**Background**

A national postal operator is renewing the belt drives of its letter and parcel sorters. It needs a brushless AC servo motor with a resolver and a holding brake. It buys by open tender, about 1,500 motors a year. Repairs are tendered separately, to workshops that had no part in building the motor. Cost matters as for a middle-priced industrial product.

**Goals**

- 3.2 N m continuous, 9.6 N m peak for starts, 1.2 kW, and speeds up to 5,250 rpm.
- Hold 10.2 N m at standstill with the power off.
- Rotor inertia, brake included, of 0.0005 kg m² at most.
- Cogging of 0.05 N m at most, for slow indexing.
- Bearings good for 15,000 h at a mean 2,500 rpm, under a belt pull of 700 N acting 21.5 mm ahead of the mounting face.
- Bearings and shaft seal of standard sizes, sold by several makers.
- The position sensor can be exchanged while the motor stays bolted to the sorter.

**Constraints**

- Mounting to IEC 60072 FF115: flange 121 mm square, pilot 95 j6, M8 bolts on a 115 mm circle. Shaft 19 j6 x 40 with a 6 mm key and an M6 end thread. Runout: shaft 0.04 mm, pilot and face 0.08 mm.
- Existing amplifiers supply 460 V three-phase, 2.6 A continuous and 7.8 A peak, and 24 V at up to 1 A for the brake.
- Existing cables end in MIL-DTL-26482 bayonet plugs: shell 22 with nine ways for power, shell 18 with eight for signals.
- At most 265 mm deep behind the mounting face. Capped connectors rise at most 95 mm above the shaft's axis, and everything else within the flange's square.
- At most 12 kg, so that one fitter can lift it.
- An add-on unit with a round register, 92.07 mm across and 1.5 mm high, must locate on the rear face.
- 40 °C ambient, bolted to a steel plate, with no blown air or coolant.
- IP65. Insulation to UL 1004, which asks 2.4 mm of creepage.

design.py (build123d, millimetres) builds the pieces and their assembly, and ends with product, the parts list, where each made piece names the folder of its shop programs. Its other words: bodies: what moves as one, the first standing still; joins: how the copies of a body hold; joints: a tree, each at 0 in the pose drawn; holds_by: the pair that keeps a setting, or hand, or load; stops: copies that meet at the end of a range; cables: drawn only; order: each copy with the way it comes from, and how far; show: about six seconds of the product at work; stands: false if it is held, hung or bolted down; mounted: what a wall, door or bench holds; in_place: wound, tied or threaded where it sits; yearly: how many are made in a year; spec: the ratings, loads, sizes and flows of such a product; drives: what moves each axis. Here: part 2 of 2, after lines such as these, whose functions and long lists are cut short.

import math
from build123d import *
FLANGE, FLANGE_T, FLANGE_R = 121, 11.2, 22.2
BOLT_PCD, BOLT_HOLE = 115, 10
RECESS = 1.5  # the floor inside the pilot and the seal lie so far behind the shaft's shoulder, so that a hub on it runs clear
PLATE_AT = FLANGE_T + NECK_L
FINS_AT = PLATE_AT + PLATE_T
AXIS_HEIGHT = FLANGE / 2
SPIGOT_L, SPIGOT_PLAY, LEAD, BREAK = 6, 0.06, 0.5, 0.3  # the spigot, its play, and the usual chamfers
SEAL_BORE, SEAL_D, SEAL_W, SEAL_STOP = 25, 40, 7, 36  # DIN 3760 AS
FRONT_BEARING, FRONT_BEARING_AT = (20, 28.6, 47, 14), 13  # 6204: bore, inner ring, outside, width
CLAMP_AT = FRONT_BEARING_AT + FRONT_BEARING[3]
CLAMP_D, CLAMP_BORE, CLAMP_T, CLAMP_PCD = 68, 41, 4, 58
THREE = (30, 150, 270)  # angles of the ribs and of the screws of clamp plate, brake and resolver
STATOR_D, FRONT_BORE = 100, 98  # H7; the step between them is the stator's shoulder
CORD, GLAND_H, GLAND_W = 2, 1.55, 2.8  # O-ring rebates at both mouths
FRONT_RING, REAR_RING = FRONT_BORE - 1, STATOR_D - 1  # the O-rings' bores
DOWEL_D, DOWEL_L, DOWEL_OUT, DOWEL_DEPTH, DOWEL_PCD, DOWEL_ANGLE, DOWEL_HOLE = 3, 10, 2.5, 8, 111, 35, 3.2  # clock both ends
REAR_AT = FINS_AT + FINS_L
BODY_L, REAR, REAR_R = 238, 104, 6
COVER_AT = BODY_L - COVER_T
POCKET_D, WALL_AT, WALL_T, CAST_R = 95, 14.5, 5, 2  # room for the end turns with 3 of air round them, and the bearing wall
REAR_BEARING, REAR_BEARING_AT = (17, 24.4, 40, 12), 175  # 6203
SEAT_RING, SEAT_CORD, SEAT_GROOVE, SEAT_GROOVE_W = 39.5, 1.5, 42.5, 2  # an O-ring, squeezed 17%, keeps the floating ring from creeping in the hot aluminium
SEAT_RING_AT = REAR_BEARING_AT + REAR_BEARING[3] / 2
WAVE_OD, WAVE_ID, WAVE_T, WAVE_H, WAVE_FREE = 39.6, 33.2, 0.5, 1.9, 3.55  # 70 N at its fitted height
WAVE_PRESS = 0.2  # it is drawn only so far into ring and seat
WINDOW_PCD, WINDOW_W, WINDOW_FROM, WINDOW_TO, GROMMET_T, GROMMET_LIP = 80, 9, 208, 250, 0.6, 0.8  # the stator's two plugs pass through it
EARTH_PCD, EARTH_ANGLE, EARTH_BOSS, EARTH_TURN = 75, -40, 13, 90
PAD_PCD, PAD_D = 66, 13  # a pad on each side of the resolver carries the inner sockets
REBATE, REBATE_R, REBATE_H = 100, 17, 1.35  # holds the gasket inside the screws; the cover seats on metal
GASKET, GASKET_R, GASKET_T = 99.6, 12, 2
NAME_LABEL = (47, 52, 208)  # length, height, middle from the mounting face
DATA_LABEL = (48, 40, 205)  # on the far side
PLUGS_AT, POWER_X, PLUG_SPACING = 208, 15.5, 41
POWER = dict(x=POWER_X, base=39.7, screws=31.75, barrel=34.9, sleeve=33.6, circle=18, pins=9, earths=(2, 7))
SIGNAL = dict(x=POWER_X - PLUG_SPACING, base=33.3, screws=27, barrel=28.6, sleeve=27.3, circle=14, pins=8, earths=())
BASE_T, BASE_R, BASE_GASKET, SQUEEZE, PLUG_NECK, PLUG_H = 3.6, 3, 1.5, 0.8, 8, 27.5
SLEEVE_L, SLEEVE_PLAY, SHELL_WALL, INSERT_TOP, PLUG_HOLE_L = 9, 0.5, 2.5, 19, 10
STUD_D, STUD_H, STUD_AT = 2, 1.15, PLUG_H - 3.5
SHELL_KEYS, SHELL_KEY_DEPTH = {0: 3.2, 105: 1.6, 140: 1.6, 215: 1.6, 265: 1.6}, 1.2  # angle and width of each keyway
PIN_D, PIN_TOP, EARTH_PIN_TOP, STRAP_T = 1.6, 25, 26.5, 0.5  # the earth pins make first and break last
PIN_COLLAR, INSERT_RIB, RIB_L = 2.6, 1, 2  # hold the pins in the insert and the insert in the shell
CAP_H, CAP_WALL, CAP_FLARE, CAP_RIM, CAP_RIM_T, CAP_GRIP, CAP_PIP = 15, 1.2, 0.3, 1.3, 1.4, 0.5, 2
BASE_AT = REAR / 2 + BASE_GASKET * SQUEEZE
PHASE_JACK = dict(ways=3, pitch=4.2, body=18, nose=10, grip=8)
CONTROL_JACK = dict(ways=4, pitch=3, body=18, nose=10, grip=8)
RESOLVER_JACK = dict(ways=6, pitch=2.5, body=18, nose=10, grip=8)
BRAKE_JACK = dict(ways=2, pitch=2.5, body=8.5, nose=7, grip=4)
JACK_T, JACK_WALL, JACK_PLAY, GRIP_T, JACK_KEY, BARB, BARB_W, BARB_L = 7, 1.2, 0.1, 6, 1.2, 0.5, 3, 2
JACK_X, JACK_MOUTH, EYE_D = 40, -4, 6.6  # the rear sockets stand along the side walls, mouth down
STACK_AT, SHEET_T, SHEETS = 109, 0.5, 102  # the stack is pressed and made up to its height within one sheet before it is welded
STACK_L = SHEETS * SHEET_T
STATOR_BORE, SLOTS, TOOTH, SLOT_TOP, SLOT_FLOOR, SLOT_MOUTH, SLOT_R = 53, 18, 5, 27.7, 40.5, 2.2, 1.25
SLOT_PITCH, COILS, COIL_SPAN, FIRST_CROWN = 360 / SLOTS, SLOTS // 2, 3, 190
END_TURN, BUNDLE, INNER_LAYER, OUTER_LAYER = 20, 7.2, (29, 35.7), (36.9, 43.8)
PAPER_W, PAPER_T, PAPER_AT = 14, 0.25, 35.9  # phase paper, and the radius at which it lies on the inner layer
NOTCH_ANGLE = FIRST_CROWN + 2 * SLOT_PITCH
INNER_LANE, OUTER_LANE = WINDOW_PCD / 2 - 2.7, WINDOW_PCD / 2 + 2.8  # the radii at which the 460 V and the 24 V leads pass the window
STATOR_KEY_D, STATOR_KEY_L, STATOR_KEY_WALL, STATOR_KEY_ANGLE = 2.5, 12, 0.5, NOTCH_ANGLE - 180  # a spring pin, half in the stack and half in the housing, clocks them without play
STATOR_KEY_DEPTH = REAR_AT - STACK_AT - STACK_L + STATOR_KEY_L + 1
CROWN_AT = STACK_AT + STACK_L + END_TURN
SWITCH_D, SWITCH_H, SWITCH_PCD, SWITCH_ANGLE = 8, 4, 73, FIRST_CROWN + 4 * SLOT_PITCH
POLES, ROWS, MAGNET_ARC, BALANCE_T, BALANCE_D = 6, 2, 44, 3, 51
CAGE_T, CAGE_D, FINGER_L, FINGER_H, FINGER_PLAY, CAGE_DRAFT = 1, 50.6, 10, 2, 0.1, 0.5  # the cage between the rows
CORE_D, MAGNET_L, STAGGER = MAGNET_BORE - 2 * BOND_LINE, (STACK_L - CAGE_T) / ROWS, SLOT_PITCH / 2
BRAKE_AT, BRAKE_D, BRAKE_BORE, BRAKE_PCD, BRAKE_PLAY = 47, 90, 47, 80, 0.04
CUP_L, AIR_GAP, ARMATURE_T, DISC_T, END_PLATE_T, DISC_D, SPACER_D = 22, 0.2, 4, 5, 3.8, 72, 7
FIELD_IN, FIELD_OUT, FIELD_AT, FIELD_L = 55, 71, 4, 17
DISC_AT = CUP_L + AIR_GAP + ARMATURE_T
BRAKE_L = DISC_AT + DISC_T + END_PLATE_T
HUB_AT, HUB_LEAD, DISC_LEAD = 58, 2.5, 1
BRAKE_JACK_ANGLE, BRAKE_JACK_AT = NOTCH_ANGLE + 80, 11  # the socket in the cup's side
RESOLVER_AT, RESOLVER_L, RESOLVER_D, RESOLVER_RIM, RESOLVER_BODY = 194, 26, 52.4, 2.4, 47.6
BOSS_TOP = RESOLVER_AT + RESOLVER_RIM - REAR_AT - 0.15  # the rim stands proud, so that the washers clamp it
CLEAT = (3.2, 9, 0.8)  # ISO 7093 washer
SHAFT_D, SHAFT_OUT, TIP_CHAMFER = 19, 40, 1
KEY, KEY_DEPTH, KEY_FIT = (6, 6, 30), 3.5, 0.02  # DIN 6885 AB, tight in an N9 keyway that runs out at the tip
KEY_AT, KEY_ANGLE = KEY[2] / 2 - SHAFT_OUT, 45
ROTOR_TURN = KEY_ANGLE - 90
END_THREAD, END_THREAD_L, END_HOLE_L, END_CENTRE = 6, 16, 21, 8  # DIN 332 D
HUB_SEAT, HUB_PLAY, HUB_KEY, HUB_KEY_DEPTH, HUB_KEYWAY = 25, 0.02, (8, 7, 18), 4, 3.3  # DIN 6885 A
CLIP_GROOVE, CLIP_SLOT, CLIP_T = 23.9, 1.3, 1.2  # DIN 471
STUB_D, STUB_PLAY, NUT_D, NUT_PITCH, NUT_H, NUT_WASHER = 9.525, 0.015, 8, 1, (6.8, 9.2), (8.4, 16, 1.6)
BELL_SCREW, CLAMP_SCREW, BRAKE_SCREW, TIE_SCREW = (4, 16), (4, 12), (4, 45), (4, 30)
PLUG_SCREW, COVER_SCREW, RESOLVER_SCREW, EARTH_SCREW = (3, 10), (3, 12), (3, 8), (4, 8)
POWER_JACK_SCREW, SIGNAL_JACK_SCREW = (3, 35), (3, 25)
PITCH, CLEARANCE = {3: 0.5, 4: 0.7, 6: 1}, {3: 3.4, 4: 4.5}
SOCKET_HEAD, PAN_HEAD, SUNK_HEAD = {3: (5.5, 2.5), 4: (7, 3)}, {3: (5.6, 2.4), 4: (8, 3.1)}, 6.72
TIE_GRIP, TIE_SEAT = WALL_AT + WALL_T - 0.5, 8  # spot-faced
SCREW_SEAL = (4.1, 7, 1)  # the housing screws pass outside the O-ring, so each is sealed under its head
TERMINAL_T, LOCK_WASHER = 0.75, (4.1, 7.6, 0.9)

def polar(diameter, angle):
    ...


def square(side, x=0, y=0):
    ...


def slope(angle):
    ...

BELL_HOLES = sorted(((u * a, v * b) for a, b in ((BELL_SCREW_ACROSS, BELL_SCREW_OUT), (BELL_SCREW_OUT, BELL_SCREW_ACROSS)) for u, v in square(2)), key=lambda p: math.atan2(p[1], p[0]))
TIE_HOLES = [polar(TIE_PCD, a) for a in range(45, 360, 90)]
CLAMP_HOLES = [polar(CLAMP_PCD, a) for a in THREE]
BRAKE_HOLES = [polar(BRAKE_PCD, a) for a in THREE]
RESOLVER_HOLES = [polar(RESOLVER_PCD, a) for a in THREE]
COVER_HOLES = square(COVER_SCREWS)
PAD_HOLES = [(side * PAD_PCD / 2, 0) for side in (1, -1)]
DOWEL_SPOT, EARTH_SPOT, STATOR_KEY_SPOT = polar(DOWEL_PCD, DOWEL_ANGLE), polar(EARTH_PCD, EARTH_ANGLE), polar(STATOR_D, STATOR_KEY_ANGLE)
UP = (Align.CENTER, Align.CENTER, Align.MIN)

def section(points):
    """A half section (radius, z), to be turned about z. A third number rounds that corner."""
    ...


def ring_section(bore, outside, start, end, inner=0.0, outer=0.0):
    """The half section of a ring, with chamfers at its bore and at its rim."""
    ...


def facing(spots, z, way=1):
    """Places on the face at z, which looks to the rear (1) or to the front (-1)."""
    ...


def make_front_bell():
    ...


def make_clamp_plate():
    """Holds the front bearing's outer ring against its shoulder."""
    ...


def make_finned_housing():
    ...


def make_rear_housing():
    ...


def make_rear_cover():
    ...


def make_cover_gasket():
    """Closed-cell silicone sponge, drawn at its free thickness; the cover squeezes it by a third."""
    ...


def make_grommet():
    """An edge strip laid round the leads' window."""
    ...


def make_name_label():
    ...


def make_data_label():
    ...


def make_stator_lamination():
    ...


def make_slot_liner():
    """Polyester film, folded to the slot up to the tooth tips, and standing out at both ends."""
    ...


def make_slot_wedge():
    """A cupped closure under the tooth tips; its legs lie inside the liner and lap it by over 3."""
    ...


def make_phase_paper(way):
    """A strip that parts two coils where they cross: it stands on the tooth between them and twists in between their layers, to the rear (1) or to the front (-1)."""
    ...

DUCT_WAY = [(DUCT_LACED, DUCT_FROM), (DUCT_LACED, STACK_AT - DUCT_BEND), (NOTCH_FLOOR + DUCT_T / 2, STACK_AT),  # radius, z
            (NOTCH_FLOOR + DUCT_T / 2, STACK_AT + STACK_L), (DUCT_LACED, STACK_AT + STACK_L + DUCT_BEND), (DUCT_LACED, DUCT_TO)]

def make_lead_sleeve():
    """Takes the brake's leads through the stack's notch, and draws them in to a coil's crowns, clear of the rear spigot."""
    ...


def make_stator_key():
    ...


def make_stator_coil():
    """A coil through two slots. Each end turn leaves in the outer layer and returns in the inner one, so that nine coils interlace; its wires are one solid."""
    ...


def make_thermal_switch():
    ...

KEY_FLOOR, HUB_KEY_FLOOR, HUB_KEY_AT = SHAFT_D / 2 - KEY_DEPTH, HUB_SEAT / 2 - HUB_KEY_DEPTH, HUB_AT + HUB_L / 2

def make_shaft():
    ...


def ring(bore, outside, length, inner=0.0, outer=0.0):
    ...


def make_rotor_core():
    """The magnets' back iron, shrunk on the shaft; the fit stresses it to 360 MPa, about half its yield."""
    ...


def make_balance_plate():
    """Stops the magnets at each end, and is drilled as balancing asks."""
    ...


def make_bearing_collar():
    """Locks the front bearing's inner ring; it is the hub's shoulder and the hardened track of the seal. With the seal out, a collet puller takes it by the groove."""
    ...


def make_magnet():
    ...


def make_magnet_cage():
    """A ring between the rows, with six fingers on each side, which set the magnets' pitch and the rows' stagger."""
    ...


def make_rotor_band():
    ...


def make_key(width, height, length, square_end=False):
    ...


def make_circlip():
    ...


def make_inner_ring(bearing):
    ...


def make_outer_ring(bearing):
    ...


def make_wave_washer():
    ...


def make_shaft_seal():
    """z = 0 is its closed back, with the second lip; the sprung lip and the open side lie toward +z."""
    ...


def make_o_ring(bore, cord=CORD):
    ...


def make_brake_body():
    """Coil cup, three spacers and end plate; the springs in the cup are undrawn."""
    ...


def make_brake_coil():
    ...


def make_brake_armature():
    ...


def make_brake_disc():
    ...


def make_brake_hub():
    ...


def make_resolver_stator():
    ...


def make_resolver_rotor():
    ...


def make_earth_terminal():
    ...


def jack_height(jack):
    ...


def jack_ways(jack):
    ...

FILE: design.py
def nose_outline(jack, play):
    """The plug's nose, less play all round; one corner is cut off as its key."""
    x, low, high = JACK_T / 2 - JACK_WALL - play, JACK_WALL + play, jack_height(jack) - JACK_WALL - play
    with BuildSketch(Plane.XZ) as nose:
        Polygon((-x, low), (x, low), (x, high - JACK_KEY), (x - JACK_KEY, high), (-x, high), align=None)
    return nose.sketch


def make_socket(jack, eye=0):
    """Its contacts are undrawn, simplified. With eye (1 or -1), a bushed eye for its screw stands on that side of x."""
    height, reach = jack_height(jack), eye * (JACK_X - PAD_PCD / 2)
    with BuildPart() as socket:
        with BuildSketch():
            Rectangle(JACK_T, jack["body"], align=(Align.CENTER, Align.MIN))
            if eye:
                with Locations((0.75 * reach, -JACK_MOUTH)):
                    SlotCenterToCenter(abs(reach) / 2, EYE_D)
                with Locations((reach, -JACK_MOUTH)):
                    Circle(CLEARANCE[POWER_JACK_SCREW[0]] / 2, mode=Mode.SUBTRACT)
        extrude(amount=height)
        extrude(nose_outline(jack, 0), jack["nose"] + JACK_PLAY, dir=(0, 1, 0), mode=Mode.SUBTRACT)
        with Locations((0, BARB_L - JACK_PLAY, height / 2)):  # the latch's window
            Box(JACK_T - 2 * JACK_WALL + 2 * (BARB + JACK_PLAY), BARB_L + 2 * JACK_PLAY, BARB_W + 2 * JACK_PLAY, align=(Align.CENTER, Align.MIN, Align.CENTER), mode=Mode.SUBTRACT)
    return socket.part


def make_plug(jack):
    """Its contacts are undrawn."""
    height, flank = jack_height(jack), JACK_T / 2 - JACK_WALL
    with BuildPart() as plug:
        extrude(nose_outline(jack, JACK_PLAY), jack["nose"], dir=(0, 1, 0))
        chamfer(plug.edges().group_by(Axis.Y)[-1], LEAD)
        Box(GRIP_T, jack["grip"], height, align=(Align.CENTER, Align.MAX, Align.MIN))
        with BuildSketch(Plane.XY.offset((height - BARB_W) / 2)):  # a barb on each flank
            Polygon((-flank - BARB, BARB_L), (flank + BARB, BARB_L), (flank - JACK_PLAY, 2 * BARB_L), (JACK_PLAY - flank, 2 * BARB_L), align=None)
        extrude(amount=BARB_W)
    return plug.part


# ======================================================================== receptacles; z = 0 is the underside of the flange
def pin_angle(plug, k):
    return 180 + k * 360 / plug["pins"]


def pin_spots(plug):
    return [polar(plug["circle"], pin_angle(plug, k)) for k in range(plug["pins"])]


def base_outline(plug, bore):
    with BuildSketch() as base:
        RectangleRounded(plug["base"], plug["base"], BASE_R)
        Circle(bore / 2, mode=Mode.SUBTRACT)
        with Locations(*square(plug["screws"])):
            Circle(CLEARANCE[PLUG_SCREW[0]] / 2, mode=Mode.SUBTRACT)
    return base.sketch


def make_receptacle(plug):
    r, sleeve, neck = plug["barrel"] / 2, plug["sleeve"] / 2, BASE_T + PLUG_NECK
    with BuildPart() as shell:
        extrude(base_outline(plug, plug["sleeve"]), BASE_T)
        revolve(section([(sleeve - SHELL_WALL, -SLEEVE_L), (sleeve - LEAD, -SLEEVE_L), (sleeve, LEAD - SLEEVE_L), (sleeve, BASE_T), (r, BASE_T), (r, BASE_T + 1), (r - 1, BASE_T + 1),
                         (r - 1, neck), (r + 0.7, neck), (r + 0.7, neck + 1.2), (r, neck + 1.2), (r, PLUG_H - LEAD), (r - LEAD, PLUG_H), (r - SHELL_WALL, PLUG_H),
                         (r - SHELL_WALL, INSERT_TOP), (sleeve - SHELL_WALL, INSERT_TOP)]), Axis.Z)
        Cylinder(sleeve - SHELL_WALL + INSERT_RIB, RIB_L, align=UP, mode=Mode.SUBTRACT)
        for turn in THREE:  # bayonet studs
            with BuildSketch(Plane((*polar(2 * r - 1, turn), STUD_AT), (0, 0, 1), (*polar(2, turn), 0))):
                Circle(STUD_D / 2)
            extrude(amount=STUD_H + 0.5)
        with BuildSketch(Plane.XY.offset(INSERT_TOP)):  # the keyways that clock the plug
            for turn, width in SHELL_KEYS.items():
                with PolarLocations(r - SHELL_WALL, 1, turn):
                    Rectangle(2 * SHELL_KEY_DEPTH, width)
        extrude(amount=PLUG_H - INSERT_TOP, mode=Mode.SUBTRACT)
    return shell.part


def make_insert(plug):
    with BuildPart() as insert:
        Cylinder(plug["sleeve"] / 2 - SHELL_WALL + INSERT_RIB, RIB_L, align=UP)
        with BuildSketch(Plane.XY.offset(-SLEEVE_L)):
            Circle(plug["sleeve"] / 2 - SHELL_WALL)
        extrude(amount=SLEEVE_L + INSERT_TOP)
        for k in range(plug["pins"]):
            with PolarLocations(plug["circle"] / 2, 1, pin_angle(plug, k)):
                add(make_earth_contact() if k in plug["earths"] else make_contact(), mode=Mode.SUBTRACT)
    return insert.part


def make_contact(top=PIN_TOP):
    """A crimp contact; its barrel lies wholly inside the insert."""
    with BuildPart() as pin:
        with Locations((0, 0, -SLEEVE_L)):
            Cylinder(PIN_D / 2, SLEEVE_L + top, align=UP)
        chamfer(pin.edges().sort_by(Axis.Z)[-1], 0.4)
        Cylinder(PIN_COLLAR / 2, RIB_L, align=UP)
    return pin.part


def make_earth_contact():
    """A longer contact with a strap, which is staked into the shell's groove and earths the shell."""
    with BuildPart() as pin:
        add(make_contact(EARTH_PIN_TOP))
        with BuildSketch():
            with Locations((-POWER["circle"] / 2, 0)):
                Circle(POWER["sleeve"] / 2 - SHELL_WALL + INSERT_RIB)
            Rectangle(POWER["sleeve"], PIN_D, align=(Align.MIN, Align.CENTER), mode=Mode.INTERSECT)
        extrude(amount=STRAP_T)
    return pin.part


def make_base_gasket(plug):
    with BuildPart() as gasket:
        extrude(base_outline(plug, plug["sleeve"] + SLEEVE_PLAY), BASE_GASKET)
    return gasket.part


def make_cap(plug):
    """A push-on cap with a rim to pull it by, and a dimple for its gate's pip in the middle; z = 0 lies on the barrel's end."""
    r, out, skirt = (plug["barrel"] - CAP_GRIP) / 2, plug["barrel"] / 2 + CAP_WALL, CAP_WALL - CAP_H
    with BuildPart() as cap:
        revolve(section([(0, 0), (r, 0), (r, skirt + 2 * LEAD), (r + LEAD, skirt), (out, skirt), (out + CAP_FLARE, CAP_WALL - CAP_RIM_T), (out + CAP_RIM, CAP_WALL - CAP_RIM_T, 0.5),
                         (out + CAP_RIM, CAP_WALL, 0.5), (CAP_PIP / 2, CAP_WALL), (CAP_PIP / 2 - BREAK, CAP_WALL - BREAK), (0, CAP_WALL - BREAK)]), Axis.Z)
        with BuildSketch():  # where it stretches over the studs it is drawn grooved
            with PolarLocations(r, len(THREE), THREE[0]):
                Rectangle(2 * STUD_H, 2 * STUD_D)
        extrude(amount=skirt, mode=Mode.SUBTRACT)
    return cap.part


# ======================================================================== screws, nut, dowel
def shank(d, length):
    return [(0, -length), (0.38 * d, -length), (d / 2, 0.12 * d - length)]


def hexagon(flats, z):
    with BuildSketch(Plane.XY.offset(z)) as outline:
        RegularPolygon(flats / 2, 6, major_radius=False)
    return outline.sketch


def make_socket_screw(d, length):
    head, key = SOCKET_HEAD[d]
    with BuildPart() as screw:
        revolve(section([*shank(d, length), (d / 2, 0), (head / 2, 0), (head / 2, d, 0.1 * d), (0, d)]), Axis.Z)
        extrude(hexagon(key, d), -0.55 * d, mode=Mode.SUBTRACT)
    return screw.part


def make_pan_screw(d, length):
    head, high = PAN_HEAD[d]
    with BuildPart() as screw:
        revolve(section([*shank(d, length), (d / 2, 0), (head / 2, 0), (head / 2, high, 0.6 * high), (0, high)]), Axis.Z)
        with BuildSketch(Plane.XY.offset(high)):
            Rectangle(d, 0.22 * d)
            Rectangle(0.22 * d, d)
        extrude(amount=-0.55 * high, mode=Mode.SUBTRACT)
    return screw.part


def make_sunk_screw(d, length):
    with BuildPart() as screw:
        revolve(section([*shank(d, length), (d / 2, (d - SUNK_HEAD) / 2), (SUNK_HEAD / 2, 0), (0, 0)]), Axis.Z)
        extrude(hexagon(2, 0), -1.1, mode=Mode.SUBTRACT)
    return screw.part


def make_resolver_nut():
    body, top = NUT_H
    with BuildPart() as nut:
        extrude(hexagon(13, 0), body)
        revolve(ring_section(NUT_D, 15.1, 0, body, outer=0.9), Axis.Z, mode=Mode.INTERSECT)
        revolve(section([(NUT_D / 2, body), (6.1, body), (6.1, top, 0.9), (NUT_D / 2, top)]), Axis.Z)  # the collar round its nylon ring
    return nut.part


def make_lock_washer():
    with BuildPart() as washer:
        add(ring(*LOCK_WASHER))
        Box(LOCK_WASHER[1], 0.3, LOCK_WASHER[2], align=(Align.MIN, Align.CENTER, Align.MIN), mode=Mode.SUBTRACT)
    return washer.part


def make_dowel(d, length):
    with BuildPart() as dowel:
        Cylinder(d / 2, length, align=UP)
        chamfer(dowel.edges().filter_by(GeomType.CIRCLE), 0.1 * d)
    return dowel.part


# ======================================================================== places
MOTOR = Location(Plane((0, 0, AXIS_HEIGHT), (0, 1, 0), (1, 0, 0)))
CROWNS = [FIRST_CROWN + k * 360 / COILS for k in range(COILS)]
MAGNETS = [(row, k * 360 / POLES + row * STAGGER) for row in range(ROWS) for k in range(POLES)]
CROSSINGS = [crown + SLOT_PITCH for crown in CROWNS]
PAD_AT = REAR_AT + BOSS_TOP
CONTROL_AT = PAD_AT + jack_height(PHASE_JACK)
BRAKE_MOUTH = FIELD_OUT / 2 + BRAKE_JACK["body"]


def at(z, turn=0, spot=(0, 0)):
    return MOTOR * Location((*spot, z), (0, 0, turn))


def on_top(x, y, z, spot=(0, 0), turn=0):
    """A place whose z points to the motor's top, unless it is turned, and whose x runs along the motor."""
    return at(0, turn) * Location(Plane((x, y, z), (0, 0, 1), (0, 1, 0))) * Pos(*spot)


def on_plug(plug, height=0.0, spot=(0, 0)):
    return on_top(plug["x"], BASE_AT + height, PLUGS_AT, spot)


def on_pins(plug, earth=False):
    return [on_plug(plug, 0, spot) * Rot(0, 0, pin_angle(plug, k)) for k, spot in enumerate(pin_spots(plug)) if (k in plug["earths"]) == earth]


def on_pad(side, z):
    return at(z, 0, (side * JACK_X, JACK_MOUTH))


def on_side(way, size):
    return MOTOR * Location(Plane((way * REAR / 2, 0, size[2]), (0, 0, 1), (way, 0, 0)))


def screwed(spots, z, way=1):
    return [MOTOR * place for place in facing(spots, z, way)]


if __name__ == "__main__":
    lamination, liner, wedge, coil, magnet = make_stator_lamination(), make_slot_liner(), make_slot_wedge(), make_stator_coil(), make_magnet()
    balance_plate, dowel, contact, cleat = make_balance_plate(), make_dowel(DOWEL_D, DOWEL_L), make_contact(), ring(*CLEAT)
    bell_screw, clamp_screw, brake_screw, tie_screw, resolver_screw = (make_socket_screw(*s) for s in (BELL_SCREW, CLAMP_SCREW, BRAKE_SCREW, TIE_SCREW, RESOLVER_SCREW))
    plug_screw, cover_screw, screw_seal = make_pan_screw(*PLUG_SCREW), make_sunk_screw(*COVER_SCREW), ring(*SCREW_SEAL)
    front_paper, rear_paper, earth_contact = make_phase_paper(-1), make_phase_paper(1), make_earth_contact()
    in_brake = at(BRAKE_AT + BRAKE_JACK_AT, BRAKE_JACK_ANGLE + 90, polar(2 * BRAKE_MOUTH, BRAKE_JACK_ANGLE))
    sunk = (1 - SQUEEZE) / 2  # a gasket gives so much of its thickness on each side
    assembly = Compound(children=[
        at(0) * make_front_bell(),  # Front bell-1
        at(FINS_AT) * make_finned_housing(),  # Finned housing-1
        at(REAR_AT) * make_rear_housing(),  # Rear housing-1
        at(COVER_AT) * make_rear_cover(),  # Rear cover-1
        at(COVER_AT - (REBATE_H + GASKET_T) / 2) * make_cover_gasket(),  # Cover gasket-1
        at(REAR_AT) * make_grommet(),  # Grommet-1
        at(FINS_AT + GLAND_W / 2) * make_o_ring(FRONT_RING),  # Front O-ring-1
        at(REAR_AT - GLAND_W / 2) * make_o_ring(REAR_RING),  # Rear O-ring-1
        *[at(z, 0, DOWEL_SPOT) * dowel for z in (FINS_AT - DOWEL_OUT, REAR_AT + DOWEL_OUT - DOWEL_L)],  # Dowel
        *[place * bell_screw for place in screwed(BELL_HOLES, PLATE_AT, -1)],  # Bell screw
        *[place * screw_seal for place in screwed(TIE_HOLES, REAR_AT + TIE_GRIP)],  # Screw seal
        *[place * tie_screw for place in screwed(TIE_HOLES, REAR_AT + TIE_GRIP + SCREW_SEAL[2])],  # Housing screw
        *[place * cover_screw for place in screwed(COVER_HOLES, BODY_L)],  # Cover screw
        on_side(-1, NAME_LABEL) * make_name_label(),  # Name label-1
        on_side(1, DATA_LABEL) * make_data_label(),  # Data label-1
        *[at(STACK_AT + k * SHEET_T) * lamination for k in range(SHEETS)],  # Stator lamination
        at(REAR_AT - STATOR_KEY_DEPTH, STATOR_KEY_ANGLE, STATOR_KEY_SPOT) * make_stator_key(),  # Stator key-1
        *[at(STACK_AT, k * SLOT_PITCH) * liner for k in range(SLOTS)],  # Slot liner
        *[at(STACK_AT, k * SLOT_PITCH) * wedge for k in range(SLOTS)],  # Slot wedge
        *[at(STACK_AT + STACK_L / 2, crown) * coil for crown in CROWNS],  # Stator coil
        *[at(STACK_AT, angle) * front_paper for angle in CROSSINGS],  # Front phase paper
        *[at(STACK_AT + STACK_L, angle) * rear_paper for angle in CROSSINGS],  # Rear phase paper
        at(0, NOTCH_ANGLE) * make_lead_sleeve(),  # Lead sleeve-1
        at(CROWN_AT, 0, polar(SWITCH_PCD, SWITCH_ANGLE)) * make_thermal_switch(),  # Thermal switch-1
        at(0, ROTOR_TURN) * make_shaft(),  # Shaft-1
        on_top(0, KEY_FLOOR, KEY_AT, turn=ROTOR_TURN) * make_key(*KEY, square_end=True),  # Output key-1
        at(STACK_AT) * make_rotor_core(),  # Rotor core-1
        at(STACK_AT + MAGNET_L) * make_magnet_cage(),  # Magnet cage-1
        *[at(STACK_AT + row * (MAGNET_L + CAGE_T), turn) * magnet for row, turn in MAGNETS],  # Magnet
        at(STACK_AT) * make_rotor_band(),  # Rotor band-1
        *[at(z) * balance_plate for z in (STACK_AT - BALANCE_T, STACK_AT + STACK_L)],  # Balance plate
        at(RECESS + SEAL_W) * Rot(180, 0, 0) * make_shaft_seal(),  # Shaft seal-1
        at(0) * make_bearing_collar(),  # Bearing collar-1
        at(FRONT_BEARING_AT) * make_inner_ring(FRONT_BEARING),  # Front bearing inner ring-1
        at(FRONT_BEARING_AT) * make_outer_ring(FRONT_BEARING),  # Front bearing outer ring-1
        at(CLAMP_AT) * make_clamp_plate(),  # Clamp plate-1
        *[place * clamp_screw for place in screwed(CLAMP_HOLES, CLAMP_AT + CLAMP_T)],  # Clamp plate screw
        at(REAR_BEARING_AT) * make_inner_ring(REAR_BEARING),  # Rear bearing inner ring-1
        at(REAR_BEARING_AT) * make_outer_ring(REAR_BEARING),  # Rear bearing outer ring-1
        at(REAR_BEARING_AT + REAR_BEARING[3] - WAVE_PRESS) * make_wave_washer(),  # Wave washer-1
        at(SEAT_RING_AT) * make_o_ring(SEAT_RING, SEAT_CORD),  # Bearing O-ring-1
        at(BRAKE_AT) * make_brake_body(),  # Brake body-1
        at(BRAKE_AT + FIELD_AT) * make_brake_coil(),  # Brake coil-1
        in_brake * make_socket(BRAKE_JACK),  # Brake socket-1
        in_brake * make_plug(BRAKE_JACK),  # Brake plug-1
        at(BRAKE_AT + CUP_L + AIR_GAP) * make_brake_armature(),  # Brake armature-1
        at(BRAKE_AT + DISC_AT, ROTOR_TURN) * make_brake_disc(),  # Brake disc-1
        *[place * brake_screw for place in screwed(BRAKE_HOLES, BRAKE_AT + BRAKE_L)],  # Brake screw
        at(HUB_AT, ROTOR_TURN) * make_brake_hub(),  # Brake hub-1
        on_top(0, HUB_KEY_FLOOR, HUB_KEY_AT, turn=ROTOR_TURN) * make_key(*HUB_KEY),  # Hub key-1
        at(HUB_AT - CLIP_T) * make_circlip(),  # Hub circlip-1
        at(RESOLVER_AT) * make_resolver_stator(),  # Resolver stator-1
        at(RESOLVER_AT) * make_resolver_rotor(),  # Resolver rotor-1
        at(RESOLVER_AT + RESOLVER_L) * ring(*NUT_WASHER),  # Resolver washer-1
        at(RESOLVER_AT + RESOLVER_L + NUT_WASHER[2]) * make_resolver_nut(),  # Resolver nut-1
        *[place * cleat for place in screwed(RESOLVER_HOLES, RESOLVER_AT + RESOLVER_RIM)],  # Clamp washer
        *[place * resolver_screw for place in screwed(RESOLVER_HOLES, RESOLVER_AT + RESOLVER_RIM + CLEAT[2])],  # Resolver screw
        at(PAD_AT, EARTH_TURN, EARTH_SPOT) * make_earth_terminal(),  # Earth terminal-1
        at(PAD_AT + TERMINAL_T, 0, EARTH_SPOT) * make_lock_washer(),  # Earth washer-1
        at(PAD_AT + TERMINAL_T + LOCK_WASHER[2], 0, EARTH_SPOT) * make_pan_screw(*EARTH_SCREW),  # Earth screw-1
        on_pad(1, PAD_AT) * make_socket(PHASE_JACK, -1),  # Phase socket-1
        on_pad(1, PAD_AT) * make_plug(PHASE_JACK),  # Phase plug-1
        on_pad(1, CONTROL_AT) * make_socket(CONTROL_JACK, -1),  # Control socket-1
        on_pad(1, CONTROL_AT) * make_plug(CONTROL_JACK),  # Control plug-1
        at(CONTROL_AT + jack_height(CONTROL_JACK), 0, PAD_HOLES[0]) * make_socket_screw(*POWER_JACK_SCREW),  # Long socket screw-1
        on_pad(-1, PAD_AT) * make_socket(RESOLVER_JACK, 1),  # Resolver socket-1
        on_pad(-1, PAD_AT) * make_plug(RESOLVER_JACK),  # Resolver plug-1
        at(PAD_AT + jack_height(RESOLVER_JACK), 0, PAD_HOLES[1]) * make_socket_screw(*SIGNAL_JACK_SCREW),  # Short socket screw-1
        on_plug(POWER, (sunk - 1) * BASE_GASKET) * make_base_gasket(POWER),  # Power gasket-1
        on_plug(POWER) * make_receptacle(POWER),  # Power receptacle-1
        on_plug(POWER) * make_insert(POWER),  # Power insert-1
        *[place * contact for place in on_pins(POWER)],  # Power pin
        *[place * earth_contact for place in on_pins(POWER, earth=True)],  # Earth pin
        on_plug(POWER, PLUG_H) * make_cap(POWER),  # Power cap-1
        on_plug(SIGNAL, (sunk - 1) * BASE_GASKET) * make_base_gasket(SIGNAL),  # Signal gasket-1
        on_plug(SIGNAL) * make_receptacle(SIGNAL),  # Signal receptacle-1
        on_plug(SIGNAL) * make_insert(SIGNAL),  # Signal insert-1
        *[place * contact for place in on_pins(SIGNAL)],  # Signal pin
        on_plug(SIGNAL, PLUG_H) * make_cap(SIGNAL),  # Signal cap-1
        *[on_plug(plug, BASE_T, spot) * plug_screw for plug in (POWER, SIGNAL) for spot in square(plug["screws"])],  # Receptacle screw
    ])


# ======================================================================== leads
def world(x, y, z):
    return [round(z, 2), round(x, 2), round(AXIS_HEIGHT + y, 2)]


def lead(d, colour, points):
    """A lead through points ((x, y, z), direction) of the motor's own axes."""
    return {"d": d, "finish": f"{colour} plastic", "through": [["frame", world(*p), [round(w[2], 3), round(w[0], 3), round(w[1], 3)]] for p, w in points]}


def round_at(radius, angle, z, way):
    """A point at which a lead runs round the axis (way 1 or -1), or along it (0)."""
    return (*polar(2 * radius, angle), z), (*polar(2 * way, angle + 90), 0 if way else 1)


def routed(corners, radius):
    """The points of a lead that runs straight from corner to corner, and rounds each with that radius."""
    spots = [Vector(*corner) for corner in corners]
    ways = [(b - a).normalized() for a, b in zip(spots, spots[1:])]
    points = [(spots[0], ways[0])]
    for spot, before, after in zip(spots[1:], ways, ways[1:]):
        back = radius * slope(before.get_angle(after) / 2)
        points += [(spot - before * back, before), (spot + after * back, after)]
    return [(tuple(spot), tuple(way)) for spot, way in points + [(spots[-1], ways[-1])]]


def pin_tails(plug):
    return [(plug["x"] + v, BASE_AT - SLEEVE_L, PLUGS_AT + u) for u, v in pin_spots(plug)]


def pigtail(side, z, tail):
    """From a way of an inner socket up to its pin."""
    x, y = side * JACK_X, JACK_MOUTH + PHASE_JACK["body"]
    return routed([(x, y, z), (x, y + BEND, z), (tail[0], tail[1] - BEND, tail[2]), tail], BEND)


def to_plug(radius, angle, z):
    """Through the window, and under the resolver to a way of a plug: long enough to be drawn through before the rear housing goes on."""
    spot = polar(2 * radius, angle)
    return routed([(*spot, REAR_AT + WALL_AT - GROMMET_T), (*spot, z), (0, -LOOP, z), (JACK_X, -LOOP, z), (JACK_X, JACK_MOUTH - PHASE_JACK["grip"], z)], BEND)


def off_crown(start, radius, angle, z):
    """From the radius and angle of start, over the end turns at z, to where the lead turns to the rear."""
    way = 1 if angle > start[1] else -1
    return [round_at(*start, z, way), round_at(radius, angle - way * math.degrees(BEND / radius), CROWN_AT + 1.2, way)]


def link(start, end, inner, outer):
    """A sleeved link from one coil to the next, which spirals outward over the end turns."""
    steps = round(abs(end - start) / 20)
    return [round_at(inner + (outer - inner) * k / steps, start + (end - start) * k / steps, CROWN_AT + (1 if 0 < k < steps else -0.5), -1) for k in range(steps + 1)]


def brake_lead(side, z, level):
    """From the brake's plug round the cup, then through the sleeve. The corner in the gap round the brake is the slack with which the plug goes in while the bell stands off."""
    r, angle = (BRAKE_D + FRONT_BORE) / 4, NOTCH_ANGLE + side * DUCT_SPREAD
    start, corner = BRAKE_JACK_ANGLE - math.degrees(GRIP_T / 2 / r), angle + math.degrees(BEND / r)
    return [*[round_at(r, start + (corner - start) * k / 3, z, -1) for k in range(4)], round_at(r, angle, z + BEND, 0), round_at(r, angle, BRAKE_AT + BRAKE_L - 2, 0),
            *[round_at(radius, angle, height, 0) for radius, height in DUCT_WAY], *to_plug(OUTER_LANE, angle, level)]


def resolver_lead(z):
    """From the stator to its plug in a slack bow, which lets the stator be turned to zero."""
    return routed([(*polar(RESOLVER_BODY, BOW_ANGLE), z), (*polar(2 * BOW, BOW_ANGLE), z), (-JACK_X, polar(2 * BOW, BOW_ANGLE)[1], z), (-JACK_X, JACK_MOUTH - RESOLVER_JACK["grip"], z)], BEND)


def earth_lead(tail):
    """From the ring terminal round the resolver and straight to its pin, through no plug."""
    barrel = [a + b for a, b in zip(EARTH_SPOT, polar(22, EARTH_TURN))]
    return [((*barrel, PAD_AT + 1.65), (*polar(2, EARTH_TURN), 0)), round_at(EARTH_LANE, 0, PAD_AT + 4, 1), round_at(EARTH_LANE, 30, tail[2] - 1, 1), round_at(EARTH_LANE, 60, tail[2], 1), (tail, (0, 1, 0))]


BEND, THICK_LEAD, THIN_LEAD = 5.5, 1.7, 1.3  # 1.0 and 0.5 mm2 under PTFE, 600 V
LOOP, BOW, BOW_ANGLE, EARTH_LANE, DUCT_SPREAD = 37, 36, 215, 27, 1
PHASE_WAYS, CONTROL_WAYS, RESOLVER_WAYS, BRAKE_WAYS = ([z + way for way in jack_ways(jack)] for z, jack in
                                                       ((PAD_AT, PHASE_JACK), (CONTROL_AT, CONTROL_JACK), (PAD_AT, RESOLVER_JACK), (BRAKE_AT + BRAKE_JACK_AT, BRAKE_JACK)))
# the phases lie together, and an earth pin on each side parts them from the 24 V pins, which are 10 away at the least
TO_V, TO_U, TO_EARTH, TO_BRAKE_1, TO_BRAKE_2, TO_SWITCH_2, TO_SWITCH_1, _, TO_W = pin_tails(POWER)
TO_RESOLVER = sorted((tail for letter, tail in zip("ABCDEFGH", pin_tails(SIGNAL)) if letter in "ABDEHG"), key=lambda p: p[2])
PHASE_COLOURS, CONTROL_COLOURS, RESOLVER_COLOURS = ("blue", "black", "brown"), ("yellow", "yellow", "red", "red"), ("red", "black", "yellow", "blue", "white", "orange")
U_ANGLE, V_ANGLE, W_ANGLE = (CROWNS[1] + step for step in (-7, 0, 7))  # where the phases pass the window

LEADS = [  # those of the stator are laced to the end turns and varnished in with them; the lacing cord is undrawn
    lead(THICK_LEAD, "brown", off_crown((INNER_LANE, CROWNS[0] - 4), INNER_LANE, U_ANGLE, CROWN_AT + 0.5) + to_plug(INNER_LANE, U_ANGLE, PHASE_WAYS[2])),
    lead(THICK_LEAD, "black", [round_at(INNER_LANE, V_ANGLE, CROWN_AT - 0.5, 0)] + to_plug(INNER_LANE, V_ANGLE, PHASE_WAYS[1])),
    lead(THICK_LEAD, "blue", off_crown((INNER_LANE, CROWNS[2] - 9), INNER_LANE, W_ANGLE, CROWN_AT) + to_plug(INNER_LANE, W_ANGLE, PHASE_WAYS[0])),
    *[lead(THIN_LEAD, "white", link(crown + 10, crown - 116, 30, 34.8)) for first in CROWNS[:3] for crown in (first, first - 120)],
    *[lead(THIN_LEAD, "white", link(CROWNS[k] - 7, CROWNS[k - 1] - 4, 41, 39)) for k in (5, 4)],
    *[lead(THIN_LEAD, "yellow", off_crown((r, SWITCH_ANGLE - back), lane, angle, CROWN_AT + 1) + to_plug(lane, angle, z))
      for r, back, lane, angle, z in ((40.3, 1, OUTER_LANE, WINDOW_TO, CONTROL_WAYS[0]), (38.5, 5, WINDOW_PCD / 2, WINDOW_TO - 6, CONTROL_WAYS[1]))],
    *[lead(THIN_LEAD, "red", brake_lead(side, z, level)) for side, z, level in zip((1, -1), BRAKE_WAYS[::-1], CONTROL_WAYS[2:])],
    *[lead(THICK_LEAD, colour, pigtail(1, z, tail)) for colour, z, tail in zip(PHASE_COLOURS, PHASE_WAYS, (TO_W, TO_V, TO_U))],
    *[lead(THIN_LEAD, colour, pigtail(1, z, tail)) for colour, z, tail in zip(CONTROL_COLOURS, CONTROL_WAYS, (TO_SWITCH_1, TO_SWITCH_2, TO_BRAKE_1, TO_BRAKE_2))],
    lead(THICK_LEAD, "green", earth_lead(TO_EARTH)),
    *[lead(THIN_LEAD, colour, resolver_lead(z)) for colour, z in zip(RESOLVER_COLOURS, RESOLVER_WAYS)],
    *[lead(THIN_LEAD, colour, pigtail(-1, z, tail)) for colour, z, tail in zip(RESOLVER_COLOURS, RESOLVER_WAYS, TO_RESOLVER)],
]


# ======================================================================== the product
def copies(name, count):
    return [f"{name}-{k + 1}" for k in range(count)]


def put(names, way, travel):
    return {"put": [names] if isinstance(names, str) else names, "from": way, "travel": travel}


def outward(angle):
    return [0, *(round(v, 4) for v in polar(2, angle))]


def made(folder, material, finish, **more):
    return {"folder": folder, "material": material, "finish": finish, **more}


def bought(name, material, finish, grams, **more):
    return {"bought": name, "material": material, "finish": finish, "grams": grams, **more}


def connector(half, jack, rating, grams):
    return bought(f"keyed latching {half}, {jack['ways']} ways, pitch {jack['pitch']}, crimp contacts, {rating}", "PBT-GF30 V0", "#e8e4d8 plastic", grams)


def screw(standard, size, finish="blackened steel"):
    return {"bought": f"{standard} M{size[0]}x{size[1]}", "finish": finish}


FRONT, BACK, TOP = [-1, 0, 0], [1, 0, 0], [0, 0, 1]
BRAKE = "spring-applied servo brake 10.2 N m, 24 V 0.69 A, 90 x 35, with a two-way socket"
RESOLVER = "frameless brushless resolver, size 21, two poles, bore 9.525"
POWER_PLUG = "bayonet receptacle MIL-DTL-26482, square flange, shell 22, 9 crimp pins, two of them leading earths bonded to the shell, 600 V 13 A, IP65"
SIGNAL_PLUG = "bayonet receptacle MIL-DTL-26482, square flange, shell 18, 8 crimp pins, 250 V 13 A, IP65"
PAPER = f"phase insulation, polyester film slit to {PAPER_W} x {PAPER_T}, cut {END_TURN} long"
STACK = copies("Stator lamination", SHEETS)
COIL_SLOTS = [[round(crown / SLOT_PITCH + side * COIL_SPAN / 2) % SLOTS + 1 for side in (-1, 1)] for crown in CROWNS]

product = {
    "name": "Brushless AC servo motor, 460 V, 3.2 N m, with resolver and holding brake",
    "yearly": 1500,
    "pieces": {
        "Front bell": made("front_bell", "cast iron", "black paint"),
        "Finned housing": made("finned_housing", "aluminium 6063-T6", "black paint"),
        "Rear housing": made("rear_housing", "aluminium A356", "black paint"),
        "Rear cover": made("rear_cover", "aluminium 6061-T6", "black paint"),
        "Cover gasket": made("cover_gasket", "foam", "black rubber"),
        "Name label": made("name_label", "PET", "white plastic"),
        "Data label": made("data_label", "PET", "white plastic"),
        "Clamp plate": made("clamp_plate", "structural steel S355", "zinc steel"),
        "Stator lamination": made("stator_lamination", "electrical steel M400-50A", "steel"),
        "Slot liner": made("slot_liner", "PET", "#efe6c8 plastic"),
        "Slot wedge": made("slot_wedge", "PET", "#efe6c8 plastic"),
        "Shaft": made("shaft", "steel C45", "bright steel"),
        "Rotor core": made("rotor_core", "alloy steel 42CrMo4", "steel"),
        "Magnet cage": made("magnet_cage", "PA6-GF30", "black plastic"),
        "Balance plate": made("balance_plate", "brass C360", "brass"),
        "Bearing collar": made("bearing_collar", "bearing steel 100Cr6", "bright steel"),
        "Stator coil": bought("enamelled copper winding wire 0.63, class F, coil of 90 turns, 460 V 2.6 A", "copper", "copper", 59),
        "Front phase paper": bought(PAPER, "PET", "#efe6c8 plastic", 0.1, flexible=True),
        "Rear phase paper": bought(PAPER, "PET", "#efe6c8 plastic", 0.1, flexible=True),
        "Lead sleeve": bought("varnished glass sleeving, bore 2.5, wall 0.4, 4 kV, 92 long", "glass fabric", "#b8a45c plastic", 0.6, flexible=True),
        "Thermal switch": bought("bimetal winding protector 8 x 4, opens at 140 C, 250 V 2.5 A", "steel in a polyester cap", "white plastic", 1.5),
        "Magnet": bought(f"neodymium arc magnet N30UH, R22 x 3.5 x 25, {MAGNET_ARC} degrees, parallel-oriented", "neodymium", "nickel", 12),
        "Rotor band": bought("glass banding tape with epoxy, 0.4 wound", "glass fibre", "#b8a45c plastic", 6),
        "Output key": bought("parallel key DIN6885 AB 6 x 6 x 30, steel C45", "steel C45", "bright steel", 8.3),
        "Hub key": bought("parallel key DIN6885 A 8 x 7 x 18, steel C45", "steel C45", "bright steel", 7.1),
        "Hub circlip": bought("shaft circlip DIN 471 25 x 1.2, groove 23.9 x 1.3", "spring steel", "blackened spring steel", 1.9, flexible=True),
        "Front bearing inner ring": {"bought": "BEARING 6204"},
        "Front bearing outer ring": {"bought": "BEARING 6204"},
        "Rear bearing inner ring": {"bought": "BEARING 6203"},
        "Rear bearing outer ring": {"bought": "BEARING 6203"},
        "Wave washer": bought(f"wave spring washer for bearing 6203, {WAVE_OD} x {WAVE_ID} x {WAVE_T}, free height {WAVE_FREE}, 70 N", "spring steel", "bright steel", 1.4, flexible=True),
        "Shaft seal": bought("rotary shaft seal 25 x 40 x 7, type AS, nbr", "rubber NBR", "black rubber", 11.8),  # sprung lip outward; grease is packed between its lips and behind it
        "Front O-ring": {"bought": f"ORING {FRONT_RING}x{CORD}", "material": "rubber NBR"},
        "Rear O-ring": {"bought": f"ORING {REAR_RING}x{CORD}", "material": "rubber NBR"},
        "Bearing O-ring": {"bought": f"ORING {SEAT_RING}x{SEAT_CORD}", "material": "rubber NBR"},
        "Brake body": bought(BRAKE, "mild steel S235", "zinc steel", 700),
        "Brake coil": bought(BRAKE, "copper", "copper", 160),
        "Brake armature": bought(BRAKE, "mild steel S235", "nitrided grey steel", 137),
        "Brake disc": bought(BRAKE, "friction composite", "#5a4a3a plastic", 28),
        "Brake socket": bought(BRAKE, "PBT-GF30 V0", "#e8e4d8 plastic", 0.5),
        "Brake plug": connector("plug with side entry", BRAKE_JACK, "250 V 3 A", 0.5),
        "Phase socket": connector("socket with a bushed eye", PHASE_JACK, "600 V 9 A", 3.5),
        "Phase plug": connector("plug", PHASE_JACK, "600 V 9 A", 2),
        "Control socket": connector("socket with a bushed eye", CONTROL_JACK, "250 V 5 A", 3.4),
        "Control plug": connector("plug", CONTROL_JACK, "250 V 5 A", 1.9),
        "Resolver socket": connector("socket with a bushed eye", RESOLVER_JACK, "250 V 3 A", 4),
        "Resolver plug": connector("plug", RESOLVER_JACK, "250 V 3 A", 2.3),
        "Brake hub": bought("splined hub for the servo brake, 24 teeth, bore 25, keyway 8", "steel C45", "blackened steel", 142),
        "Resolver stator": bought(RESOLVER, "laminated steel and copper", "steel", 160),
        "Resolver rotor": bought(RESOLVER, "laminated steel and copper", "copper", 100),
        "Resolver washer": {"bought": f"ISO7089 M{NUT_D}"},
        "Resolver nut": {"bought": f"ISO10511 M{NUT_D}x{NUT_PITCH}"},
        "Clamp washer": bought("large or penny washer ISO7093 M3, 9 x 0.8, zinc steel", "steel", "zinc steel", 0.35),
        "Earth terminal": bought("crimp ring terminal M4, bare, 0.5-1.5 mm2", "copper, tinned", "tin", 0.56),
        "Power receptacle": bought(POWER_PLUG, "aluminium", "black paint", 31),
        "Power insert": bought(POWER_PLUG, "PBT-GF30 V0", "grey plastic", 27),
        "Power pin": bought(POWER_PLUG, "brass", "gold", 0.6),
        "Earth pin": bought(POWER_PLUG, "brass", "gold", 0.7),
        "Signal receptacle": bought(SIGNAL_PLUG, "aluminium", "black paint", 24),
        "Signal insert": bought(SIGNAL_PLUG, "PBT-GF30 V0", "grey plastic", 16),
        "Signal pin": bought(SIGNAL_PLUG, "brass", "gold", 0.6),
        "Power gasket": bought("flange gasket for a shell 22 receptacle, 1.5 thick", "rubber NBR", "black rubber", 1.2),
        "Signal gasket": bought("flange gasket for a shell 18 receptacle, 1.5 thick", "rubber NBR", "black rubber", 0.9),
        "Power cap": bought("push-on protective cap for a shell 22 receptacle", "LDPE", "#f0483a plastic", 3.4, flexible=True),
        "Signal cap": bought("push-on protective cap for a shell 18 receptacle", "LDPE", "#f0483a plastic", 2.6, flexible=True),
        "Stator key": bought(f"slotted spring pin ISO 8752 {STATOR_KEY_D} x {STATOR_KEY_L}, heavy duty, 4.38 kN", "spring steel", "oiled spring steel", 0.27, flexible=True),
        "Grommet": bought("edge grommet strip for a 5 mm wall, 87 long", "silicone", "black rubber", 0.6),
        "Screw seal": bought("bonded seal M4, 4.5 x 7 x 1, nitrile", "steel with a nitrile lip", "zinc steel", 0.15),
        "Earth washer": bought("spring lock washer M4, DIN 127 B, 4.1 x 7.6 x 0.9", "spring steel", "zinc steel", 0.2),
        "Dowel": {"bought": f"ISO2338 {DOWEL_D}x{DOWEL_L}"},
        "Bell screw": screw("ISO4762", BELL_SCREW, "black paint"),
        "Housing screw": screw("ISO4762", TIE_SCREW),
        "Clamp plate screw": screw("ISO4762", CLAMP_SCREW),
        "Brake screw": screw("ISO4762", BRAKE_SCREW),
        "Resolver screw": screw("ISO4762", RESOLVER_SCREW),
        "Long socket screw": screw("ISO4762", POWER_JACK_SCREW),
        "Short socket screw": screw("ISO4762", SIGNAL_JACK_SCREW),
        "Cover screw": screw("ISO10642", COVER_SCREW, "black paint"),
        # shells and screws are plated and go on before the paint; the heads bear metal on metal round their O-rings, which bonds the cables' screens to the frame
        "Receptacle screw": bought(f"sealing screw, pan head as ISO7045 M{PLUG_SCREW[0]}x{PLUG_SCREW[1]}, with an O-ring under its head", "steel", "black paint", 0.9,  # the O-ring is undrawn
                                   threads=[{"male": True, "d": PLUG_SCREW[0], "pitch": PITCH[PLUG_SCREW[0]], "from": [0, 0, 0], "to": [0, 0, -PLUG_SCREW[1]]}]),
        "Earth screw": screw("ISO7045", EARTH_SCREW, "zinc steel"),
    },
    "bodies": {
        "frame": ["Front bell-1"],
        "rotor": ["Shaft-1", "Output key-1", "Rotor core-1", "Magnet cage-1", *copies("Magnet", len(MAGNETS)), "Rotor band-1", *copies("Balance plate", 2), "Bearing collar-1", "Front bearing inner ring-1",
                  "Rear bearing inner ring-1", "Brake hub-1", "Brake disc-1", "Hub key-1", "Hub circlip-1", "Resolver rotor-1", "Resolver washer-1", "Resolver nut-1"],  # the disc also floats along its splines
        "armature": ["Brake armature-1"],
    },
    "joins": [
        # every screw but the earth's goes in with thread-locking compound, which is not listed as glue
        *[[a, b, "weld"] for a, b in zip(STACK, STACK[1:])],  # laser seams along the six grooves
        *[[sheet, "Finned housing-1", "press"] for sheet in STACK],  # the housing is shrunk on, at 150 C
        *[[liner, STACK[0], "glue"] for liner in copies("Slot liner", SLOTS)],
        *[[wedge, liner, "glue"] for wedge, liner in zip(copies("Slot wedge", SLOTS), copies("Slot liner", SLOTS))],
        *[[paper, coil, "glue"] for end in ("Front", "Rear") for paper, coil in zip(copies(f"{end} phase paper", COILS), copies("Stator coil", COILS))],
        ["Lead sleeve-1", "Stator coil-2", "glue"],
        *[[coil, f"Slot {film}-{slot}", "glue"] for coil, slots in zip(copies("Stator coil", COILS), COIL_SLOTS) for slot in slots for film in ("liner", "wedge")],
        ["Thermal switch-1", "Stator coil-3", "glue"],
        *[[name, "Shaft-1", "press"] for name in ("Rotor core-1", *copies("Balance plate", 2), "Bearing collar-1", "Front bearing inner ring-1", "Rear bearing inner ring-1")],
        *[[key, "Shaft-1", "press"] for key in ("Output key-1", "Hub key-1")],  # a transition fit, tapped in; in use the hub over each key keeps it in
        *[[plate, "Rotor core-1", "glue"] for plate in copies("Balance plate", 2)],  # with the magnets' epoxy, since heat halves their fit
        *[[name, "Rotor core-1", "glue"] for name in ("Magnet cage-1", *copies("Magnet", len(MAGNETS)))],  # the rotor is magnetised after it is banded and balanced
        *[["Rotor band-1", magnet, "glue"] for magnet in copies("Magnet", len(MAGNETS))],
        ["Hub circlip-1", "Shaft-1", "snap"],
        ["Grommet-1", "Rear housing-1", "snap"],
        *[[f"{name} plug-1", f"{name} socket-1", "snap"] for name in ("Brake", "Phase", "Control", "Resolver")],
        ["Stator key-1", "Finned housing-1", "press"],
        ["Shaft seal-1", "Front bell-1", "press"],
        *[[dowel, "Finned housing-1", "press"] for dowel in copies("Dowel", 2)],
        ["Power cap-1", "Power receptacle-1", "press"],
        ["Signal cap-1", "Signal receptacle-1", "press"],
        ["Name label-1", "Rear housing-1", "glue"],
        ["Data label-1", "Rear housing-1", "glue"],
    ],
    "joints": [
        {"name": "shaft", "type": "hinge", "on": "frame", "moves": "rotor", "at": world(0, 0, FRONT_BEARING_AT + FRONT_BEARING[3] / 2), "axis": BACK},
        {"name": "brake release", "type": "slide", "on": "frame", "moves": "armature", "at": world(0, 0, BRAKE_AT + DISC_AT), "axis": FRONT, "range": [0, AIR_GAP], "holds_by": ["Brake armature-1", "Brake body-1"]},  # the unit's own springs set it, and its coil moves it
    ],
    "stops": [
        {"joint": "brake release", "at": 0, "between": ["Brake armature-1", "Brake disc-1"]},
        {"joint": "brake release", "at": AIR_GAP, "between": ["Brake armature-1", "Brake body-1"]},
    ],
    "drives": [{"joint": "shaft", "by": ["Stator coil-1", "Magnet-1"], "rated": 3.2, "peak": 9.6, "speed": 5250 * 6, "brake": True}],
    # Rails, all from the amplifier's cabinet, which also holds the fuses and the stop circuit; the motor has no board:
    #   460 V three-phase, 2.6 A, 7.8 A peak: power pins U, V, W -> phase socket and plug -> brown, black and blue leads -> three coils each, by white links -> star point
    #   protective earth and cable screen: two leading power pins, strapped to the shell -> green lead -> ring terminal on the rear housing's own screw
    #   24 V DC, 0.69 A, from the brake output: two power pins -> control socket and plug -> red leads, in their sleeve -> brake plug and socket -> brake coil
    #   24 V fault chain: two power pins -> control socket and plug -> yellow leads -> thermal switch, which cuts the drive at 140 C; at standstill the amplifier's I2t limit guards each phase
    #   resolver excitation, and its sine and cosine: signal pins A and B, D and E, H and G -> resolver socket and plug -> six leads -> resolver stator
    "cables": LEADS,
    "order": [
        {"group": "stator", "steps": [
            {"put": STACK[:1]},
            *[put(sheet, BACK, 10) for sheet in STACK[1:]],
            put(copies("Slot liner", SLOTS), BACK, 60),
            put(copies("Slot wedge", SLOTS), BACK, 60),  # wedges and phase papers go in with the coils, one coil after another
            put(copies("Front phase paper", COILS), FRONT, 10),
            put(copies("Rear phase paper", COILS), BACK, 10),
            {"put": copies("Stator coil", COILS), "in_place": "wound"},
            put("Lead sleeve-1", outward(NOTCH_ANGLE), 15),
            put("Thermal switch-1", BACK, 10),
        ]},
        {"group": "rotor", "steps": [
            {"put": ["Shaft-1"]},
            put("Balance plate-1", BACK, 130),
            put("Rotor core-1", BACK, 130),
            put("Magnet cage-1", BACK, 110),
            *[put(magnet, outward(turn + MAGNET_ARC / 2), 15) for magnet, (row, turn) in zip(copies("Magnet", len(MAGNETS)), MAGNETS)],
            put("Balance plate-2", BACK, 80),
            {"put": ["Rotor band-1"], "in_place": "wound"},
            put("Hub key-1", outward(KEY_ANGLE), 10),
            put("Brake hub-1", FRONT, 130),
            put("Hub circlip-1", FRONT, 105),
            put(["Rear bearing inner ring-1", "Rear bearing outer ring-1"], BACK, 60),
        ]},
        {"group": "front", "steps": [
            {"put": ["Front bell-1"]},
            put(["Front bearing inner ring-1", "Front bearing outer ring-1"], BACK, 50),
            put("Clamp plate-1", BACK, 35),
            put(copies("Clamp plate screw", 3), BACK, 45),
            put(["Brake body-1", "Brake coil-1", "Brake armature-1", "Brake disc-1", "Brake socket-1"], BACK, 15),
            put(copies("Brake screw", 3), BACK, 50),
            put("@rotor", BACK, 130),  # with the brake released by 24 V at its socket, the rotor is turned until its hub drops into the disc, and only then pressed
            put("Bearing collar-1", FRONT, 60),
            put("Shaft seal-1", FRONT, 55),  # over a fitting sleeve
            put("Brake plug-1", outward(BRAKE_JACK_ANGLE), 10),  # it hangs on the stator's leads, and goes in while the bell stands 25 from home
        ]},
        {"put": ["Finned housing-1"]},
        put("@stator", BACK, 90),
        put("Stator key-1", BACK, 30),
        put("Dowel-1", FRONT, 12),
        put("Dowel-2", BACK, 12),
        put("Front O-ring-1", FRONT, 10),
        put("@front", FRONT, 190),
        *[{"put": [name], "path": [[-BELL_SCREW[1] - 2, 0, 0], [0, x / 2, y / 2]]} for name, (x, y) in zip(copies("Bell screw", len(BELL_HOLES)), BELL_HOLES)],
        put("Rear O-ring-1", BACK, 65),
        {"group": "rear", "steps": [{"put": ["Rear housing-1"]}, put("Grommet-1", BACK, 50), put("Wave washer-1", FRONT, 35), put("Bearing O-ring-1", FRONT, 25)]},
        put("@rear", BACK, 75),  # the phase and control plugs are passed through its window first
        put(copies("Screw seal", 4), BACK, 50),
        put(copies("Housing screw", 4), BACK, 75),
        put(["Resolver stator-1", "Resolver rotor-1"], BACK, 45),
        put("Resolver washer-1", BACK, 15),
        put("Resolver nut-1", BACK, 15),
        put(copies("Clamp washer", 3), BACK, 40),
        put(copies("Resolver screw", 3), BACK, 50),
        put(["Power gasket-1", "Signal gasket-1"], TOP, 10),
        # each receptacle is wired on the bench; its sockets and the earth terminal drop in through its hole ahead of it
        put(["Power receptacle-1", "Power insert-1", *copies("Power pin", len(on_pins(POWER))), *copies("Earth pin", len(POWER["earths"]))], TOP, 15),
        put(["Signal receptacle-1", "Signal insert-1", *copies("Signal pin", SIGNAL["pins"])], TOP, 15),
        put(copies("Receptacle screw", 8), TOP, 35),
        put("Earth terminal-1", BACK, 45),
        put("Earth washer-1", BACK, 45),
        put("Earth screw-1", BACK, 50),
        put(["Phase socket-1", "Resolver socket-1"], BACK, 45),
        put("Control socket-1", BACK, 30),
        put(["Long socket screw-1", "Short socket screw-1"], BACK, 50),
        *[{"put": [f"{name} plug-1"], "path": [[0, 0, -jack["nose"] - 1], [45, 0, 0]]} for name, jack in (("Phase", PHASE_JACK), ("Control", CONTROL_JACK), ("Resolver", RESOLVER_JACK))],
        put("Cover gasket-1", BACK, 10),
        put("Rear cover-1", BACK, 10),
        put(copies("Cover screw", 4), BACK, 15),
        put("Name label-1", [0, -1, 0], 15),
        put("Data label-1", [0, 1, 0], 15),
        put("Output key-1", outward(KEY_ANGLE), 10),
        put(["Power cap-1", "Signal cap-1"], TOP, 20),
    ],
    "show": [
        {"move": {"brake release": AIR_GAP}, "seconds": 0.3},
        {"move": {"shaft": 90}, "seconds": 0.7},
        {"move": {"shaft": -180}, "seconds": 1.2},
        {"move": {"shaft": 1080}, "seconds": 3.5},
        {"move": {"brake release": 0}, "seconds": 0.3},
    ],
    "stands": False,
    "mounted": ["Front bell-1"],
    "spec": {
        "size": [SHAFT_OUT + BODY_L, FLANGE, None],
        "grams": 10200,
        "volts": 460, "watts": 1200, "ip": 65,
        "mates": [["Front bell-1", f"PCD {BOLT_PCD}"], ["Shaft-1", f"M{END_THREAD}"]],
        "loads": [{"joint": "shaft", "newton_metres": 10.2}, {"on": "Shaft-1", "newtons": 700, "way": [0, 0, -1], "at": world(0, 0, -21.5)}],  # the brake's torque, and a belt's pull
    },
}
